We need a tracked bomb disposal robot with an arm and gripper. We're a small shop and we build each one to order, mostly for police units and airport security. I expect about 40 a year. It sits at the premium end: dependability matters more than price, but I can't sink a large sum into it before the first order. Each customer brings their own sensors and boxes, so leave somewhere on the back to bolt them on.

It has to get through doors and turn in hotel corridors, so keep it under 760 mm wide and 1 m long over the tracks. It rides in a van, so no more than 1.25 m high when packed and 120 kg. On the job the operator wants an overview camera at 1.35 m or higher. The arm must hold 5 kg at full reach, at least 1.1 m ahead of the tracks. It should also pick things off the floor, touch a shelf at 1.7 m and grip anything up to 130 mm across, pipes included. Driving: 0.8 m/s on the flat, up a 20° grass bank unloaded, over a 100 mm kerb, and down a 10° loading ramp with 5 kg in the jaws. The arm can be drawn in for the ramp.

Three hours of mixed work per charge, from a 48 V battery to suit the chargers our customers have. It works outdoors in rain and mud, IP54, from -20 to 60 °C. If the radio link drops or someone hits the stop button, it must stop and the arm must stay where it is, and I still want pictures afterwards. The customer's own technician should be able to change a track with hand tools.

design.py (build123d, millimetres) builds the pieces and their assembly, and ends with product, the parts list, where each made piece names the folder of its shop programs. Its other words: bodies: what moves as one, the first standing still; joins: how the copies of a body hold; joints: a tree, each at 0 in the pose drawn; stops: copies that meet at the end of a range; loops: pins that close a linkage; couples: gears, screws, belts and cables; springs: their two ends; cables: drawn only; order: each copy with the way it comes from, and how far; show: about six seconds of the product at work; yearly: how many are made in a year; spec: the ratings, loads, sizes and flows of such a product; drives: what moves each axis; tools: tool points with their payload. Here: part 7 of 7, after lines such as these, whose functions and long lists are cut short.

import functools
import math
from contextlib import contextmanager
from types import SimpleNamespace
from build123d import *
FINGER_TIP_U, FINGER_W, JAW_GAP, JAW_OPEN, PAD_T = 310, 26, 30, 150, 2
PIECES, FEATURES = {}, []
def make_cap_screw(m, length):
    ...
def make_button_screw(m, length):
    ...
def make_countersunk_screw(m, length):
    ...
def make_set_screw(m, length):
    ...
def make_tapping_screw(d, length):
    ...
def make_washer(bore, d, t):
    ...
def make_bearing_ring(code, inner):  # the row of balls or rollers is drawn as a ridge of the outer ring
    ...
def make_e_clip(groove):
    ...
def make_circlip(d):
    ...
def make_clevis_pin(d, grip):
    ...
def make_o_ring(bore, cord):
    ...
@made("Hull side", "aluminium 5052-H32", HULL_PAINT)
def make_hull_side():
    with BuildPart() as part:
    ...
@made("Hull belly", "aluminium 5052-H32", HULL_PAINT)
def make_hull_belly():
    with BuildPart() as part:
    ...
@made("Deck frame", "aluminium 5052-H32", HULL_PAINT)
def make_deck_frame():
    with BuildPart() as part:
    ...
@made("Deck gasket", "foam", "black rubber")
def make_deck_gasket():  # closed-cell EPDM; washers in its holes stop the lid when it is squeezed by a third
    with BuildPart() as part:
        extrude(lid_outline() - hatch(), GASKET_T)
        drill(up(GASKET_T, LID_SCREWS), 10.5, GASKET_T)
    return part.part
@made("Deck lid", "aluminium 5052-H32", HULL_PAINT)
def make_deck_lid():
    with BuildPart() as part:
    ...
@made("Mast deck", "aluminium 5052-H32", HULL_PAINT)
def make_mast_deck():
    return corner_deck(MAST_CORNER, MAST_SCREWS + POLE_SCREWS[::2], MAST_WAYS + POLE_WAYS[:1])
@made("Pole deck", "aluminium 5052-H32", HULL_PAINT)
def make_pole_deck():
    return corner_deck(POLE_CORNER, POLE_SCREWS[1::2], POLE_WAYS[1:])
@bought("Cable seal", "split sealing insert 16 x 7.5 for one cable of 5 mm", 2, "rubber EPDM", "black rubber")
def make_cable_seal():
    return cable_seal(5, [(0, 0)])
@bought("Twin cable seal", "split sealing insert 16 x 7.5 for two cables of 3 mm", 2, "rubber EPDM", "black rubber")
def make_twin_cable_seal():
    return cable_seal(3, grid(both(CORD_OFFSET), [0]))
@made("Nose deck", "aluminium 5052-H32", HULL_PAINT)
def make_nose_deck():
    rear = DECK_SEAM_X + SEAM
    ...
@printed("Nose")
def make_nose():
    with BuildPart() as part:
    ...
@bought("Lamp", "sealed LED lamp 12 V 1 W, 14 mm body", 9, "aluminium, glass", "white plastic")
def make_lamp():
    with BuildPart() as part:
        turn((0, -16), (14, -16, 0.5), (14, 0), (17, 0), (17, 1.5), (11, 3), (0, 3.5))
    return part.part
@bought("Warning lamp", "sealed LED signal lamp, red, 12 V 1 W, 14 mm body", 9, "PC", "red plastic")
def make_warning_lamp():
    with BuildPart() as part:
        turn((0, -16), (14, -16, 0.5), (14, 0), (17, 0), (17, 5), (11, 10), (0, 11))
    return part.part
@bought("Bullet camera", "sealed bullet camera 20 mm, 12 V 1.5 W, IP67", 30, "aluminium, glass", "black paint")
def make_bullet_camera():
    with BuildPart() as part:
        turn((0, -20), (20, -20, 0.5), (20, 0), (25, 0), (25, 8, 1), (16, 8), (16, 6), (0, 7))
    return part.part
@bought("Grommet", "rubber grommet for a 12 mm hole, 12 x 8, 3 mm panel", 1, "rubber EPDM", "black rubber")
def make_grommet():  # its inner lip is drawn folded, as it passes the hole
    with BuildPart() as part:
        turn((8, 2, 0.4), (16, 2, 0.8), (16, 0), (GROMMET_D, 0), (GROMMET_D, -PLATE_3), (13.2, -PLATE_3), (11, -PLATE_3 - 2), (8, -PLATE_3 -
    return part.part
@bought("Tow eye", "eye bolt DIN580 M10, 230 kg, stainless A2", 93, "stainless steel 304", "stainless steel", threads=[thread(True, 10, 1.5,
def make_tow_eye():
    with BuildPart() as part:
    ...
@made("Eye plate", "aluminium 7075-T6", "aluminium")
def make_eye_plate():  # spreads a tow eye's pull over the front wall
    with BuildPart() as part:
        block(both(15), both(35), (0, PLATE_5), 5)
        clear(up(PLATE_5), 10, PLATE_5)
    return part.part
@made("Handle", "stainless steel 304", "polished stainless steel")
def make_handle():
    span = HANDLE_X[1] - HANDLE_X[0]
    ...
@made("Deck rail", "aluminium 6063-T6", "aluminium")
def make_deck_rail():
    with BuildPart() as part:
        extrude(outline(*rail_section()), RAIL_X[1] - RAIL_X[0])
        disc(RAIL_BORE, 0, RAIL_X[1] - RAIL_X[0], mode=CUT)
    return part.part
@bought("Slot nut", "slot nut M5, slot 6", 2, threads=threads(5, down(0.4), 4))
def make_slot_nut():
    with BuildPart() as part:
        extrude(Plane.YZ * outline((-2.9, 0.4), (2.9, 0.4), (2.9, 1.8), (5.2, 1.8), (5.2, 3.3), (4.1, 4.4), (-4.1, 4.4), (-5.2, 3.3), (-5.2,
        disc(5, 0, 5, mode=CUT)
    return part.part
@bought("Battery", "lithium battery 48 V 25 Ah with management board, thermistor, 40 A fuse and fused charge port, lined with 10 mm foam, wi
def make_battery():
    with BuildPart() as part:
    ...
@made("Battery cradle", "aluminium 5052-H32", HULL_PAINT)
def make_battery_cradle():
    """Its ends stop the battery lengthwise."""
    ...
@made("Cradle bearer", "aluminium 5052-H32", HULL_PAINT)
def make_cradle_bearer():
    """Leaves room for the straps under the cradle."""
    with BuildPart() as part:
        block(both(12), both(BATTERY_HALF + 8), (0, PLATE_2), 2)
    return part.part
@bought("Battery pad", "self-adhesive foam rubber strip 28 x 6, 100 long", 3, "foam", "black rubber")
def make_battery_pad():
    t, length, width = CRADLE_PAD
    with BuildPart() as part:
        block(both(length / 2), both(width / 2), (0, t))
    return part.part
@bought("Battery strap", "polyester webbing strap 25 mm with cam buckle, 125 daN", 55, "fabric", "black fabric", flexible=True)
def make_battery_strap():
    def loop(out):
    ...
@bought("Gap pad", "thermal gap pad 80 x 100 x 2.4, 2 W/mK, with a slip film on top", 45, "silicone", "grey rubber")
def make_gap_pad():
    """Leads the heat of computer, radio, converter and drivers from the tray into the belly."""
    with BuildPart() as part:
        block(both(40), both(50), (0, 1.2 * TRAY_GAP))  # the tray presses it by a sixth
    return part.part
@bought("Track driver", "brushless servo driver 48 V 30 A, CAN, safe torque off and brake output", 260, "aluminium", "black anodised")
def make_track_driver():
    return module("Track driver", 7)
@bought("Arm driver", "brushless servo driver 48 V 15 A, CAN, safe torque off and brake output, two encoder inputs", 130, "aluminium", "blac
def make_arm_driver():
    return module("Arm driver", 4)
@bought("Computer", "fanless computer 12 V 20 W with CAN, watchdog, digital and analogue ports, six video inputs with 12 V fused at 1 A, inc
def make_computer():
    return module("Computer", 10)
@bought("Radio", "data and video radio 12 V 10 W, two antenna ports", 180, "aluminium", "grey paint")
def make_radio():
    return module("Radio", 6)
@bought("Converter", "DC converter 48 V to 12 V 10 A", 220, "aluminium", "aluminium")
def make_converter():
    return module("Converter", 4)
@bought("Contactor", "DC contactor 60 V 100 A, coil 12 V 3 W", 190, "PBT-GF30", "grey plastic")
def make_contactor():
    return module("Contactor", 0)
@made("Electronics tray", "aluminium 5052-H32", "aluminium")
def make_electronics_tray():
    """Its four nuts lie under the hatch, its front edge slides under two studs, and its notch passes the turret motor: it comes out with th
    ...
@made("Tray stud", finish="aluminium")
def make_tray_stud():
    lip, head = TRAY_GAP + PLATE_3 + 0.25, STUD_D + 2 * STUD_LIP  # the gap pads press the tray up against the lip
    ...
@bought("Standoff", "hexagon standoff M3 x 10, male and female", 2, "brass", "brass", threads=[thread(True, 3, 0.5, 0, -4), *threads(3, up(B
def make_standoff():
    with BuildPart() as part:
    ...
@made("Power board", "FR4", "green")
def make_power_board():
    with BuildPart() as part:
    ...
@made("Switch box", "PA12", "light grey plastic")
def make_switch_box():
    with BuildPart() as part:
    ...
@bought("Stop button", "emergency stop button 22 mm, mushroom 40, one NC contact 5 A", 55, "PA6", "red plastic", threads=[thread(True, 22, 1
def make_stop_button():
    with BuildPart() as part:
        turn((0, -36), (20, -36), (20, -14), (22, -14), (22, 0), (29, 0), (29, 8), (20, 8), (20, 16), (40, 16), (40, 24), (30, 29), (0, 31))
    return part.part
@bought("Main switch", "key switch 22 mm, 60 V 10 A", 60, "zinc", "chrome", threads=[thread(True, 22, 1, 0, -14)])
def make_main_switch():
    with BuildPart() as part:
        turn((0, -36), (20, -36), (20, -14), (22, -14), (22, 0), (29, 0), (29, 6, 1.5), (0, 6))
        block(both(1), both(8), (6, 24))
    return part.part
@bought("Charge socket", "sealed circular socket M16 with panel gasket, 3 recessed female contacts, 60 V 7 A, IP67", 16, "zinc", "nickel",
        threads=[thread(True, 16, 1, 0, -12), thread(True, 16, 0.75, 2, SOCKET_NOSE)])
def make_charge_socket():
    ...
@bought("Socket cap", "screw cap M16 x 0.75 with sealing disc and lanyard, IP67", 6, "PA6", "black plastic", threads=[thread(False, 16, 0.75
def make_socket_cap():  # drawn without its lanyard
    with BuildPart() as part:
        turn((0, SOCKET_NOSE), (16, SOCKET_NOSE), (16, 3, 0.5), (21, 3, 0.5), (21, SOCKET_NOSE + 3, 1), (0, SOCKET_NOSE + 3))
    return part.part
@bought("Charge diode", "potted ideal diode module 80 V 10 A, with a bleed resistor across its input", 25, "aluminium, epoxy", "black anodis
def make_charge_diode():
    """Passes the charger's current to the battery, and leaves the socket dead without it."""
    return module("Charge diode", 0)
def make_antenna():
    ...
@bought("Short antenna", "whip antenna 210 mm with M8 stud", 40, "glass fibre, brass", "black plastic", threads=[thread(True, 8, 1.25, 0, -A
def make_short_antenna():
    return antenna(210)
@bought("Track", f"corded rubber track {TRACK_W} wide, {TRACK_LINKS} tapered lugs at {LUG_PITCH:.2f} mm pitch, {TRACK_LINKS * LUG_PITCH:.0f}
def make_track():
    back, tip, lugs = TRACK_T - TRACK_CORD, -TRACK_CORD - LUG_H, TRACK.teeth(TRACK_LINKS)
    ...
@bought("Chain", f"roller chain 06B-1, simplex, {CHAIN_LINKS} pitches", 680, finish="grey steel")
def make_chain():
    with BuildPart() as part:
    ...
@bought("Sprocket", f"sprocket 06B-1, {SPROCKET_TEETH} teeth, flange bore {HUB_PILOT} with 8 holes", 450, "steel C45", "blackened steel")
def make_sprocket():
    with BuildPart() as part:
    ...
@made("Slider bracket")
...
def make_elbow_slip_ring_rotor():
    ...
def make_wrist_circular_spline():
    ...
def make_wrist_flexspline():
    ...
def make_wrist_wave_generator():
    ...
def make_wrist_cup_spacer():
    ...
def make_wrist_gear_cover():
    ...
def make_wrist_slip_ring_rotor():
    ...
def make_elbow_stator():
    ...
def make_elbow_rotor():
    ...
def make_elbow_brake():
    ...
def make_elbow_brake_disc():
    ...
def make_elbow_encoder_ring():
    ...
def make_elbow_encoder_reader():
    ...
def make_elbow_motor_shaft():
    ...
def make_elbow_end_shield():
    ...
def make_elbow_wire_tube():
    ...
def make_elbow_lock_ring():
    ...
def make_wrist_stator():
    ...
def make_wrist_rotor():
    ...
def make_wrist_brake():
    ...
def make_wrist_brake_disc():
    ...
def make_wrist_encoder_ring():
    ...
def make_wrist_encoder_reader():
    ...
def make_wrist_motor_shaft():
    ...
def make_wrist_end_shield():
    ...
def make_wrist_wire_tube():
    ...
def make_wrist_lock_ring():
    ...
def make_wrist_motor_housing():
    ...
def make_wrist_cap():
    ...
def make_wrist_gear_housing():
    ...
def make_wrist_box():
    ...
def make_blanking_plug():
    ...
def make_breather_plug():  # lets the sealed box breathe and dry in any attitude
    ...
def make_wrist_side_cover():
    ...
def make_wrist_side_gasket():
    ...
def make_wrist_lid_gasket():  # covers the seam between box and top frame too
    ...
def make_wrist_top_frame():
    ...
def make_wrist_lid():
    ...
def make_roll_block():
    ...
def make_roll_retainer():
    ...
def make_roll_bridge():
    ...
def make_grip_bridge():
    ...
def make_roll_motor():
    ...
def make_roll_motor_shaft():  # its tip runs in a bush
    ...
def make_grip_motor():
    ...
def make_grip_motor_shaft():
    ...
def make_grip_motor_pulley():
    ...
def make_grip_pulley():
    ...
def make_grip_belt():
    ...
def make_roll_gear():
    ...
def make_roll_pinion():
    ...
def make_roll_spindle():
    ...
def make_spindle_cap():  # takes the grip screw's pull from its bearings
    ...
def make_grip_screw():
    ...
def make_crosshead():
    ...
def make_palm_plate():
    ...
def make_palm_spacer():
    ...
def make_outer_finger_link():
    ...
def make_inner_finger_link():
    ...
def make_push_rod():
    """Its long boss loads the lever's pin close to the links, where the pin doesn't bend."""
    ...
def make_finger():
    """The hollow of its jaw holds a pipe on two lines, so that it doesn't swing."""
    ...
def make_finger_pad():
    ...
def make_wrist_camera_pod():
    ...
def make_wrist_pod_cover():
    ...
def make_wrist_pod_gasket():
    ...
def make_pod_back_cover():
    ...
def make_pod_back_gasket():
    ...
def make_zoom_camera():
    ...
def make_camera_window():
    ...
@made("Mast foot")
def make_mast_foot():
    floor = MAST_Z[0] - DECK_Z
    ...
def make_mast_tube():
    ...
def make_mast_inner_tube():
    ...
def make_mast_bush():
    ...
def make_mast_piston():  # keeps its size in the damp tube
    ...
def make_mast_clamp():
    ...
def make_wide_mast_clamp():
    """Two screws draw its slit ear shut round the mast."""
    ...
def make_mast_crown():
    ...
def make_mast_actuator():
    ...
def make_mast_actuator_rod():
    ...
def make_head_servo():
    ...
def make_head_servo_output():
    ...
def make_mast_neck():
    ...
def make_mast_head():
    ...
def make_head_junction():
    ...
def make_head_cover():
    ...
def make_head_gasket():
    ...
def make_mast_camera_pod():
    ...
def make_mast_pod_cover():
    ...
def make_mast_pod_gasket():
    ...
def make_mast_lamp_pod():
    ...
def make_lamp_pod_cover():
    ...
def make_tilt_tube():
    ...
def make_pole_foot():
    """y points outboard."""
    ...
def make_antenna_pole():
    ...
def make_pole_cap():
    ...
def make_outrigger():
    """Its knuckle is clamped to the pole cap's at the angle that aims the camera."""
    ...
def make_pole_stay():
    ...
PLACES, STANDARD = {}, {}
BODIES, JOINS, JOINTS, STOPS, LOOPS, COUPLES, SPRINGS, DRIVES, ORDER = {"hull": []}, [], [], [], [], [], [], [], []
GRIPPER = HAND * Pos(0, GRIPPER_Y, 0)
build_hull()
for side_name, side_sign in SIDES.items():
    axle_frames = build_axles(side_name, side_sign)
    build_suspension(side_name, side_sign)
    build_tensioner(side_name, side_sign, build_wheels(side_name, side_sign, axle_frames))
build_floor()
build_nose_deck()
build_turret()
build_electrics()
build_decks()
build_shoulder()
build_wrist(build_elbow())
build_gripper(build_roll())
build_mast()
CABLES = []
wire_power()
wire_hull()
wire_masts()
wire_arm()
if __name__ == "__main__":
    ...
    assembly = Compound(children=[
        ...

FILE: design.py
        *[at * make_dome_plug() for at in PLACES["Dome plug"]],  # Dome plug
        *[at * make_dome_hatch() for at in PLACES["Dome hatch"]],  # Dome hatch
        *[at * make_tapping_screw(2.9, 9.5) for at in PLACES["Tapping screw 2.9x9.5"]],  # Tapping screw 2.9x9.5

        *[at * make_upper_arm_tube() for at in PLACES["Upper arm tube"]],  # Upper arm tube
        *[at * make_upper_arm_nut_bar() for at in PLACES["Upper arm nut bar"]],  # Upper arm nut bar
        *[at * make_elbow_motor_housing() for at in PLACES["Elbow motor housing"]],  # Elbow motor housing
        *[at * make_elbow_encoder_reader() for at in PLACES["Elbow encoder reader"]],  # Elbow encoder reader
        *[at * make_bearing_ring('6803', True) for at in PLACES["Bearing 6803 inner"]],  # Bearing 6803 inner
        *[at * make_bearing_ring('6803', False) for at in PLACES["Bearing 6803 outer"]],  # Bearing 6803 outer
        *[at * make_elbow_stator() for at in PLACES["Elbow stator"]],  # Elbow stator
        *[at * make_elbow_motor_shaft() for at in PLACES["Elbow motor shaft"]],  # Elbow motor shaft
        *[at * make_elbow_rotor() for at in PLACES["Elbow rotor"]],  # Elbow rotor
        *[at * make_elbow_end_shield() for at in PLACES["Elbow end shield"]],  # Elbow end shield
        *[at * make_washer(22, 25.8, 0.95) for at in PLACES["Bearing shim 26"]],  # Bearing shim 26
        *[at * make_elbow_brake() for at in PLACES["Elbow brake"]],  # Elbow brake
        *[at * make_elbow_brake_disc() for at in PLACES["Elbow brake disc"]],  # Elbow brake disc
        *[at * make_elbow_wire_tube() for at in PLACES["Elbow wire tube"]],  # Elbow wire tube
        *[at * make_o_ring(84, 1.5) for at in PLACES["O ring 84"]],  # O ring 84
        *[at * make_elbow_gear_housing() for at in PLACES["Elbow gear housing"]],  # Elbow gear housing
        *[at * make_bearing_ring('40x65', True) for at in PLACES["Bearing 40x65 inner"]],  # Bearing 40x65 inner
        *[at * make_bearing_ring('40x65', False) for at in PLACES["Bearing 40x65 outer"]],  # Bearing 40x65 outer
        *[at * make_elbow_lock_ring() for at in PLACES["Elbow lock ring"]],  # Elbow lock ring
        *[at * make_elbow_encoder_ring() for at in PLACES["Elbow encoder ring"]],  # Elbow encoder ring
        *[at * make_elbow_cup_spacer() for at in PLACES["Elbow cup spacer"]],  # Elbow cup spacer
        *[at * make_elbow_flexspline() for at in PLACES["Elbow flexspline"]],  # Elbow flexspline
        *[at * make_washer(1.8, 3, 16) for at in PLACES["Spring pin 3x16"]],  # Spring pin 3x16
        *[at * make_elbow_circular_spline() for at in PLACES["Elbow circular spline"]],  # Elbow circular spline
        *[at * make_elbow_wave_generator() for at in PLACES["Elbow wave generator"]],  # Elbow wave generator
        *[at * make_circlip(15) for at in PLACES["Circlip 15"]],  # Circlip 15
        *[at * make_washer(10.7, 19, 2.0) for at in PLACES["Elbow felt washer"]],  # Elbow felt washer
        *[at * make_elbow_gear_cover() for at in PLACES["Elbow gear cover"]],  # Elbow gear cover
        *[at * make_cap_screw(4, 20) for at in PLACES["Cap screw M4x20, thread lock"]],  # Cap screw M4x20, thread lock
        *[at * make_elbow_slip_ring_rotor() for at in PLACES["Elbow slip ring rotor"]],  # Elbow slip ring rotor
        *[at * make_upper_arm_socket() for at in PLACES["Upper arm socket"]],  # Upper arm socket
        *[at * make_countersunk_screw(5, 20) for at in PLACES["Countersunk screw M5x20, thread lock"]],  # Countersunk screw M5x20, thread lock
        *[at * make_joint_driver() for at in PLACES["Joint driver"]],  # Joint driver
        *[at * make_forearm_socket() for at in PLACES["Forearm socket"]],  # Forearm socket
        *[at * make_cap_screw(4, 12) for at in PLACES["Cap screw M4x12, thread lock"]],  # Cap screw M4x12, thread lock
        *[at * make_elbow_cap() for at in PLACES["Elbow cap"]],  # Elbow cap
        *[at * make_forearm_tube() for at in PLACES["Forearm tube"]],  # Forearm tube
        *[at * make_forearm_nut_bar() for at in PLACES["Forearm nut bar"]],  # Forearm nut bar
        *[at * make_forearm_collar() for at in PLACES["Forearm collar"]],  # Forearm collar
        *[at * make_forearm_conduit() for at in PLACES["Forearm conduit"]],  # Forearm conduit
        *[at * make_cap_screw(4, 8) for at in PLACES["Cap screw M4x8, thread lock"]],  # Cap screw M4x8, thread lock
        *[at * make_cap_screw(4, 10) for at in PLACES["Cap screw M4x10, thread lock"]],  # Cap screw M4x10, thread lock
        *[at * make_wrist_motor_housing() for at in PLACES["Wrist motor housing"]],  # Wrist motor housing
        *[at * make_wrist_encoder_reader() for at in PLACES["Wrist encoder reader"]],  # Wrist encoder reader
        *[at * make_bearing_ring('6800', True) for at in PLACES["Bearing 6800 inner"]],  # Bearing 6800 inner
        *[at * make_bearing_ring('6800', False) for at in PLACES["Bearing 6800 outer"]],  # Bearing 6800 outer
        *[at * make_wrist_stator() for at in PLACES["Wrist stator"]],  # Wrist stator
        *[at * make_wrist_motor_shaft() for at in PLACES["Wrist motor shaft"]],  # Wrist motor shaft
        *[at * make_wrist_rotor() for at in PLACES["Wrist rotor"]],  # Wrist rotor
        *[at * make_wrist_end_shield() for at in PLACES["Wrist end shield"]],  # Wrist end shield
        *[at * make_washer(15, 18.8, 0.95) for at in PLACES["Bearing shim 19"]],  # Bearing shim 19
        *[at * make_cap_screw(2.5, 10) for at in PLACES["Cap screw M2.5x10, thread lock"]],  # Cap screw M2.5x10, thread lock
        *[at * make_wrist_brake() for at in PLACES["Wrist brake"]],  # Wrist brake
        *[at * make_wrist_brake_disc() for at in PLACES["Wrist brake disc"]],  # Wrist brake disc
        *[at * make_cap_screw(3, 14) for at in PLACES["Cap screw M3x14, thread lock"]],  # Cap screw M3x14, thread lock
        *[at * make_wrist_wire_tube() for at in PLACES["Wrist wire tube"]],  # Wrist wire tube
        *[at * make_o_ring(62, 1.5) for at in PLACES["O ring 62"]],  # O ring 62
        *[at * make_wrist_gear_housing() for at in PLACES["Wrist gear housing"]],  # Wrist gear housing
        *[at * make_bearing_ring('30x55', True) for at in PLACES["Bearing 30x55 inner"]],  # Bearing 30x55 inner
        *[at * make_bearing_ring('30x55', False) for at in PLACES["Bearing 30x55 outer"]],  # Bearing 30x55 outer
        *[at * make_wrist_lock_ring() for at in PLACES["Wrist lock ring"]],  # Wrist lock ring
        *[at * make_wrist_encoder_ring() for at in PLACES["Wrist encoder ring"]],  # Wrist encoder ring
        *[at * make_wrist_cup_spacer() for at in PLACES["Wrist cup spacer"]],  # Wrist cup spacer
        *[at * make_wrist_flexspline() for at in PLACES["Wrist flexspline"]],  # Wrist flexspline
        *[at * make_washer(1.8, 3, 14) for at in PLACES["Spring pin 3x14"]],  # Spring pin 3x14
        *[at * make_wrist_circular_spline() for at in PLACES["Wrist circular spline"]],  # Wrist circular spline
        *[at * make_wrist_wave_generator() for at in PLACES["Wrist wave generator"]],  # Wrist wave generator
        *[at * make_circlip(9) for at in PLACES["Circlip 9"]],  # Circlip 9
        *[at * make_washer(6.1, 13, 2.0) for at in PLACES["Wrist felt washer"]],  # Wrist felt washer
        *[at * make_wrist_gear_cover() for at in PLACES["Wrist gear cover"]],  # Wrist gear cover
        *[at * make_wrist_slip_ring_rotor() for at in PLACES["Wrist slip ring rotor"]],  # Wrist slip ring rotor
        *[at * make_wrist_cap() for at in PLACES["Wrist cap"]],  # Wrist cap
        *[at * make_socket_lug() for at in PLACES["Socket lug"]],  # Socket lug
        *[at * make_wrist_box() for at in PLACES["Wrist box"]],  # Wrist box
        *[at * make_wrist_camera_pod() for at in PLACES["Wrist camera pod"]],  # Wrist camera pod
        *[at * make_breather_plug() for at in PLACES["Breather plug"]],  # Breather plug
        *[at * make_blanking_plug() for at in PLACES["Blanking plug"]],  # Blanking plug
        *[at * make_camera_window() for at in PLACES["Camera window"]],  # Camera window
        *[at * make_wrist_pod_gasket() for at in PLACES["Wrist pod gasket"]],  # Wrist pod gasket
        *[at * make_wrist_pod_cover() for at in PLACES["Wrist pod cover"]],  # Wrist pod cover
        *[at * make_zoom_camera() for at in PLACES["Zoom camera"]],  # Zoom camera
        *[at * make_button_screw(3, 6) for at in PLACES["Button screw M3x6, thread lock"]],  # Button screw M3x6, thread lock
        *[at * make_tapping_screw(2.9, 13) for at in PLACES["Tapping screw 2.9x13"]],  # Tapping screw 2.9x13
        *[at * make_pod_back_gasket() for at in PLACES["Pod back gasket"]],  # Pod back gasket
        *[at * make_pod_back_cover() for at in PLACES["Pod back cover"]],  # Pod back cover
        *[at * make_roll_block() for at in PLACES["Roll block"]],  # Roll block
        *[at * make_washer(8, 10, 4) for at in PLACES["Bush 8x10x4"]],  # Bush 8x10x4
        *[at * make_bearing_ring('25x41', True) for at in PLACES["Bearing 25x41 inner"]],  # Bearing 25x41 inner
        *[at * make_bearing_ring('25x41', False) for at in PLACES["Bearing 25x41 outer"]],  # Bearing 25x41 outer
        *[at * make_roll_retainer() for at in PLACES["Roll retainer"]],  # Roll retainer
        *[at * make_roll_spindle() for at in PLACES["Roll spindle"]],  # Roll spindle
        *[at * make_roll_gear() for at in PLACES["Roll gear"]],  # Roll gear
        *[at * make_grip_screw() for at in PLACES["Grip screw"]],  # Grip screw
        *[at * make_bearing_ring('7000', True) for at in PLACES["Bearing 7000 inner"]],  # Bearing 7000 inner
        *[at * make_bearing_ring('7000', False) for at in PLACES["Bearing 7000 outer"]],  # Bearing 7000 outer
        *[at * make_spindle_cap() for at in PLACES["Spindle cap"]],  # Spindle cap
        *[at * make_grip_pulley() for at in PLACES["Grip pulley"]],  # Grip pulley
        *[at * make_washer(3.2, 9, 0.8) for at in PLACES["Large washer M3"]],  # Large washer M3
        *[at * make_button_screw(3, 8) for at in PLACES["Button screw M3x8, thread lock"]],  # Button screw M3x8, thread lock
        *[at * make_roll_bridge() for at in PLACES["Roll bridge"]],  # Roll bridge
        *[at * make_roll_motor() for at in PLACES["Roll motor"]],  # Roll motor
        *[at * make_roll_motor_shaft() for at in PLACES["Roll motor shaft"]],  # Roll motor shaft
        *[at * make_countersunk_screw(3, 8) for at in PLACES["Countersunk screw M3x8, thread lock"]],  # Countersunk screw M3x8, thread lock
        *[at * make_roll_pinion() for at in PLACES["Roll pinion"]],  # Roll pinion
        *[at * make_grip_bridge() for at in PLACES["Grip bridge"]],  # Grip bridge
        *[at * make_grip_motor() for at in PLACES["Grip motor"]],  # Grip motor
        *[at * make_grip_motor_shaft() for at in PLACES["Grip motor shaft"]],  # Grip motor shaft
        *[at * make_grip_motor_pulley() for at in PLACES["Grip motor pulley"]],  # Grip motor pulley
        *[at * make_grip_belt() for at in PLACES["Grip belt"]],  # Grip belt
        *[at * make_wrist_top_frame() for at in PLACES["Wrist top frame"]],  # Wrist top frame
        *[at * make_wrist_side_gasket() for at in PLACES["Wrist side gasket"]],  # Wrist side gasket
        *[at * make_washer(3.2, 5, 1) for at in PLACES["Cover stop"]],  # Cover stop
        *[at * make_wrist_side_cover() for at in PLACES["Wrist side cover"]],  # Wrist side cover
        *[at * make_button_screw(3, 12) for at in PLACES["Button screw M3x12, thread lock"]],  # Button screw M3x12, thread lock
        *[at * make_wrist_lid_gasket() for at in PLACES["Wrist lid gasket"]],  # Wrist lid gasket
        *[at * make_wrist_lid() for at in PLACES["Wrist lid"]],  # Wrist lid
        *[at * make_crosshead() for at in PLACES["Crosshead"]],  # Crosshead
        *[at * make_push_rod() for at in PLACES["Push rod"]],  # Push rod
        *[at * make_clevis_pin(6, 20.2) for at in PLACES["Pin 6x20.2"]],  # Pin 6x20.2
        *[at * make_e_clip(5) for at in PLACES["E clip 5"]],  # E clip 5
        *[at * make_palm_plate() for at in PLACES["Palm plate"]],  # Palm plate
        *[at * make_inner_finger_link() for at in PLACES["Inner finger link"]],  # Inner finger link
        *[at * make_clevis_pin(6, 10.0) for at in PLACES["Pin 6x10.0"]],  # Pin 6x10.0
        *[at * make_button_screw(3, 10) for at in PLACES["Button screw M3x10, thread lock"]],  # Button screw M3x10, thread lock
        *[at * make_palm_spacer() for at in PLACES["Palm spacer"]],  # Palm spacer
        *[at * make_outer_finger_link() for at in PLACES["Outer finger link"]],  # Outer finger link
        *[at * make_finger() for at in PLACES["Finger"]],  # Finger
        *[at * make_finger_pad() for at in PLACES["Finger pad"]],  # Finger pad
        *[at * make_clevis_pin(6, 51.8) for at in PLACES["Pin 6x51.8"]],  # Pin 6x51.8
        *[at * make_mast_tube() for at in PLACES["Mast tube"]],  # Mast tube
        *[at * make_mast_actuator() for at in PLACES["Mast actuator"]],  # Mast actuator
        *[at * make_mast_actuator_rod() for at in PLACES["Mast actuator rod"]],  # Mast actuator rod
        *[at * make_set_screw(6, 8) for at in PLACES["Set screw M6x8, thread lock"]],  # Set screw M6x8, thread lock
        *[at * make_mast_clamp() for at in PLACES["Mast clamp"]],  # Mast clamp
        *[at * make_set_screw(5, 8) for at in PLACES["Set screw M5x8, thread lock"]],  # Set screw M5x8, thread lock
        *[at * make_pole_foot() for at in PLACES["Pole foot"]],  # Pole foot
        *[at * make_antenna_pole() for at in PLACES["Antenna pole"]],  # Antenna pole
        *[at * make_pole_stay() for at in PLACES["Pole stay"]],  # Pole stay
        *[at * make_pole_cap() for at in PLACES["Pole cap"]],  # Pole cap
        *[at * make_outrigger() for at in PLACES["Outrigger"]],  # Outrigger
        *[at * make_wide_mast_clamp() for at in PLACES["Wide mast clamp"]],  # Wide mast clamp
        *[at * make_antenna() for at in PLACES["Antenna"]],  # Antenna
        *[at * make_mast_inner_tube() for at in PLACES["Mast inner tube"]],  # Mast inner tube
        *[at * make_mast_piston() for at in PLACES["Mast piston"]],  # Mast piston
        *[at * make_mast_bush() for at in PLACES["Mast bush"]],  # Mast bush
        *[at * make_mast_crown() for at in PLACES["Mast crown"]],  # Mast crown
        *[at * make_mast_head() for at in PLACES["Mast head"]],  # Mast head
        *[at * make_head_junction() for at in PLACES["Head junction"]],  # Head junction
        *[at * make_o_ring(28, 2) for at in PLACES["O ring 28"]],  # O ring 28
        *[at * make_o_ring(9.5, 2) for at in PLACES["O ring 9.5"]],  # O ring 9.5
        *[at * make_head_servo() for at in PLACES["Head servo"]],  # Head servo
        *[at * make_head_servo_output() for at in PLACES["Head servo output"]],  # Head servo output
        *[at * make_mast_neck() for at in PLACES["Mast neck"]],  # Mast neck
        *[at * make_mast_camera_pod() for at in PLACES["Mast camera pod"]],  # Mast camera pod
        *[at * make_cap_screw(3, 8) for at in PLACES["Cap screw M3x8, thread lock"]],  # Cap screw M3x8, thread lock
        *[at * make_tilt_tube() for at in PLACES["Tilt tube"]],  # Tilt tube
        *[at * make_mast_pod_gasket() for at in PLACES["Mast pod gasket"]],  # Mast pod gasket
        *[at * make_mast_pod_cover() for at in PLACES["Mast pod cover"]],  # Mast pod cover
        *[at * make_mast_lamp_pod() for at in PLACES["Mast lamp pod"]],  # Mast lamp pod
        *[at * make_lamp_pod_cover() for at in PLACES["Lamp pod cover"]],  # Lamp pod cover
        *[at * make_head_gasket() for at in PLACES["Head gasket"]],  # Head gasket
        *[at * make_head_cover() for at in PLACES["Head cover"]],  # Head cover
        *[at * make_set_screw(5, 10) for at in PLACES["Set screw M5x10, thread lock"]],  # Set screw M5x10, thread lock
    ])

product = {
    "name": "Tracked bomb disposal robot with arm",
    "yearly": 40,
    "pieces": PIECES, "bodies": BODIES, "joins": JOINS, "joints": JOINTS, "stops": STOPS, "loops": LOOPS, "couples": COUPLES, "springs": SPRINGS, "drives": DRIVES,
    "cables": CABLES, "order": ORDER,
    # With 5 kg at full reach the springs lower the nose by 3.4 degrees, and the track under the front drive wheels to 3 mm off the floor: an overload leans on these wheels.
    # The computer keeps the rear road wheels down. With the loaded arm out it limits speed to 0.5 m/s and braking to 0.2 m/s2, allows full reach to 2 degrees downhill by its inclinometer,
    # and takes 60 mm off the reach for each further degree, to 15. With any load on a slope it limits speed to 0.5 m/s too.
    "tools": [{"on": "Finger-1", "at": (GRIPPER * Pos(0, 0, FINGER_TIP_U - 40)).position, "payload_kg": 5}],
    "show": [{"move": {"right rear wheel": 360, "left rear wheel": 360, "turret": 20, "shoulder": 15, "grip": 2900, "mast": -250}, "seconds": 1.5},
             {"move": {"shoulder": -10, "elbow": -5, "wrist": 5, "roll": 90, "pan": 40, "tilt": 15}, "seconds": 1.5},
             {"move": {"grip": 0}, "seconds": 0.8},
             {"move": {"turret": 60, "shoulder": 35, "elbow": -35, "wrist": -40, "roll": 0, "mast": 0, "pan": 70, "tilt": 40}, "seconds": 2}],
    "spec": {"grams": 94000, "volts": 48, "watts": 350, "run_hours": 3, "ip": 54, "use": "vehicle, outdoor", "celsius": [-20, 60]},
}
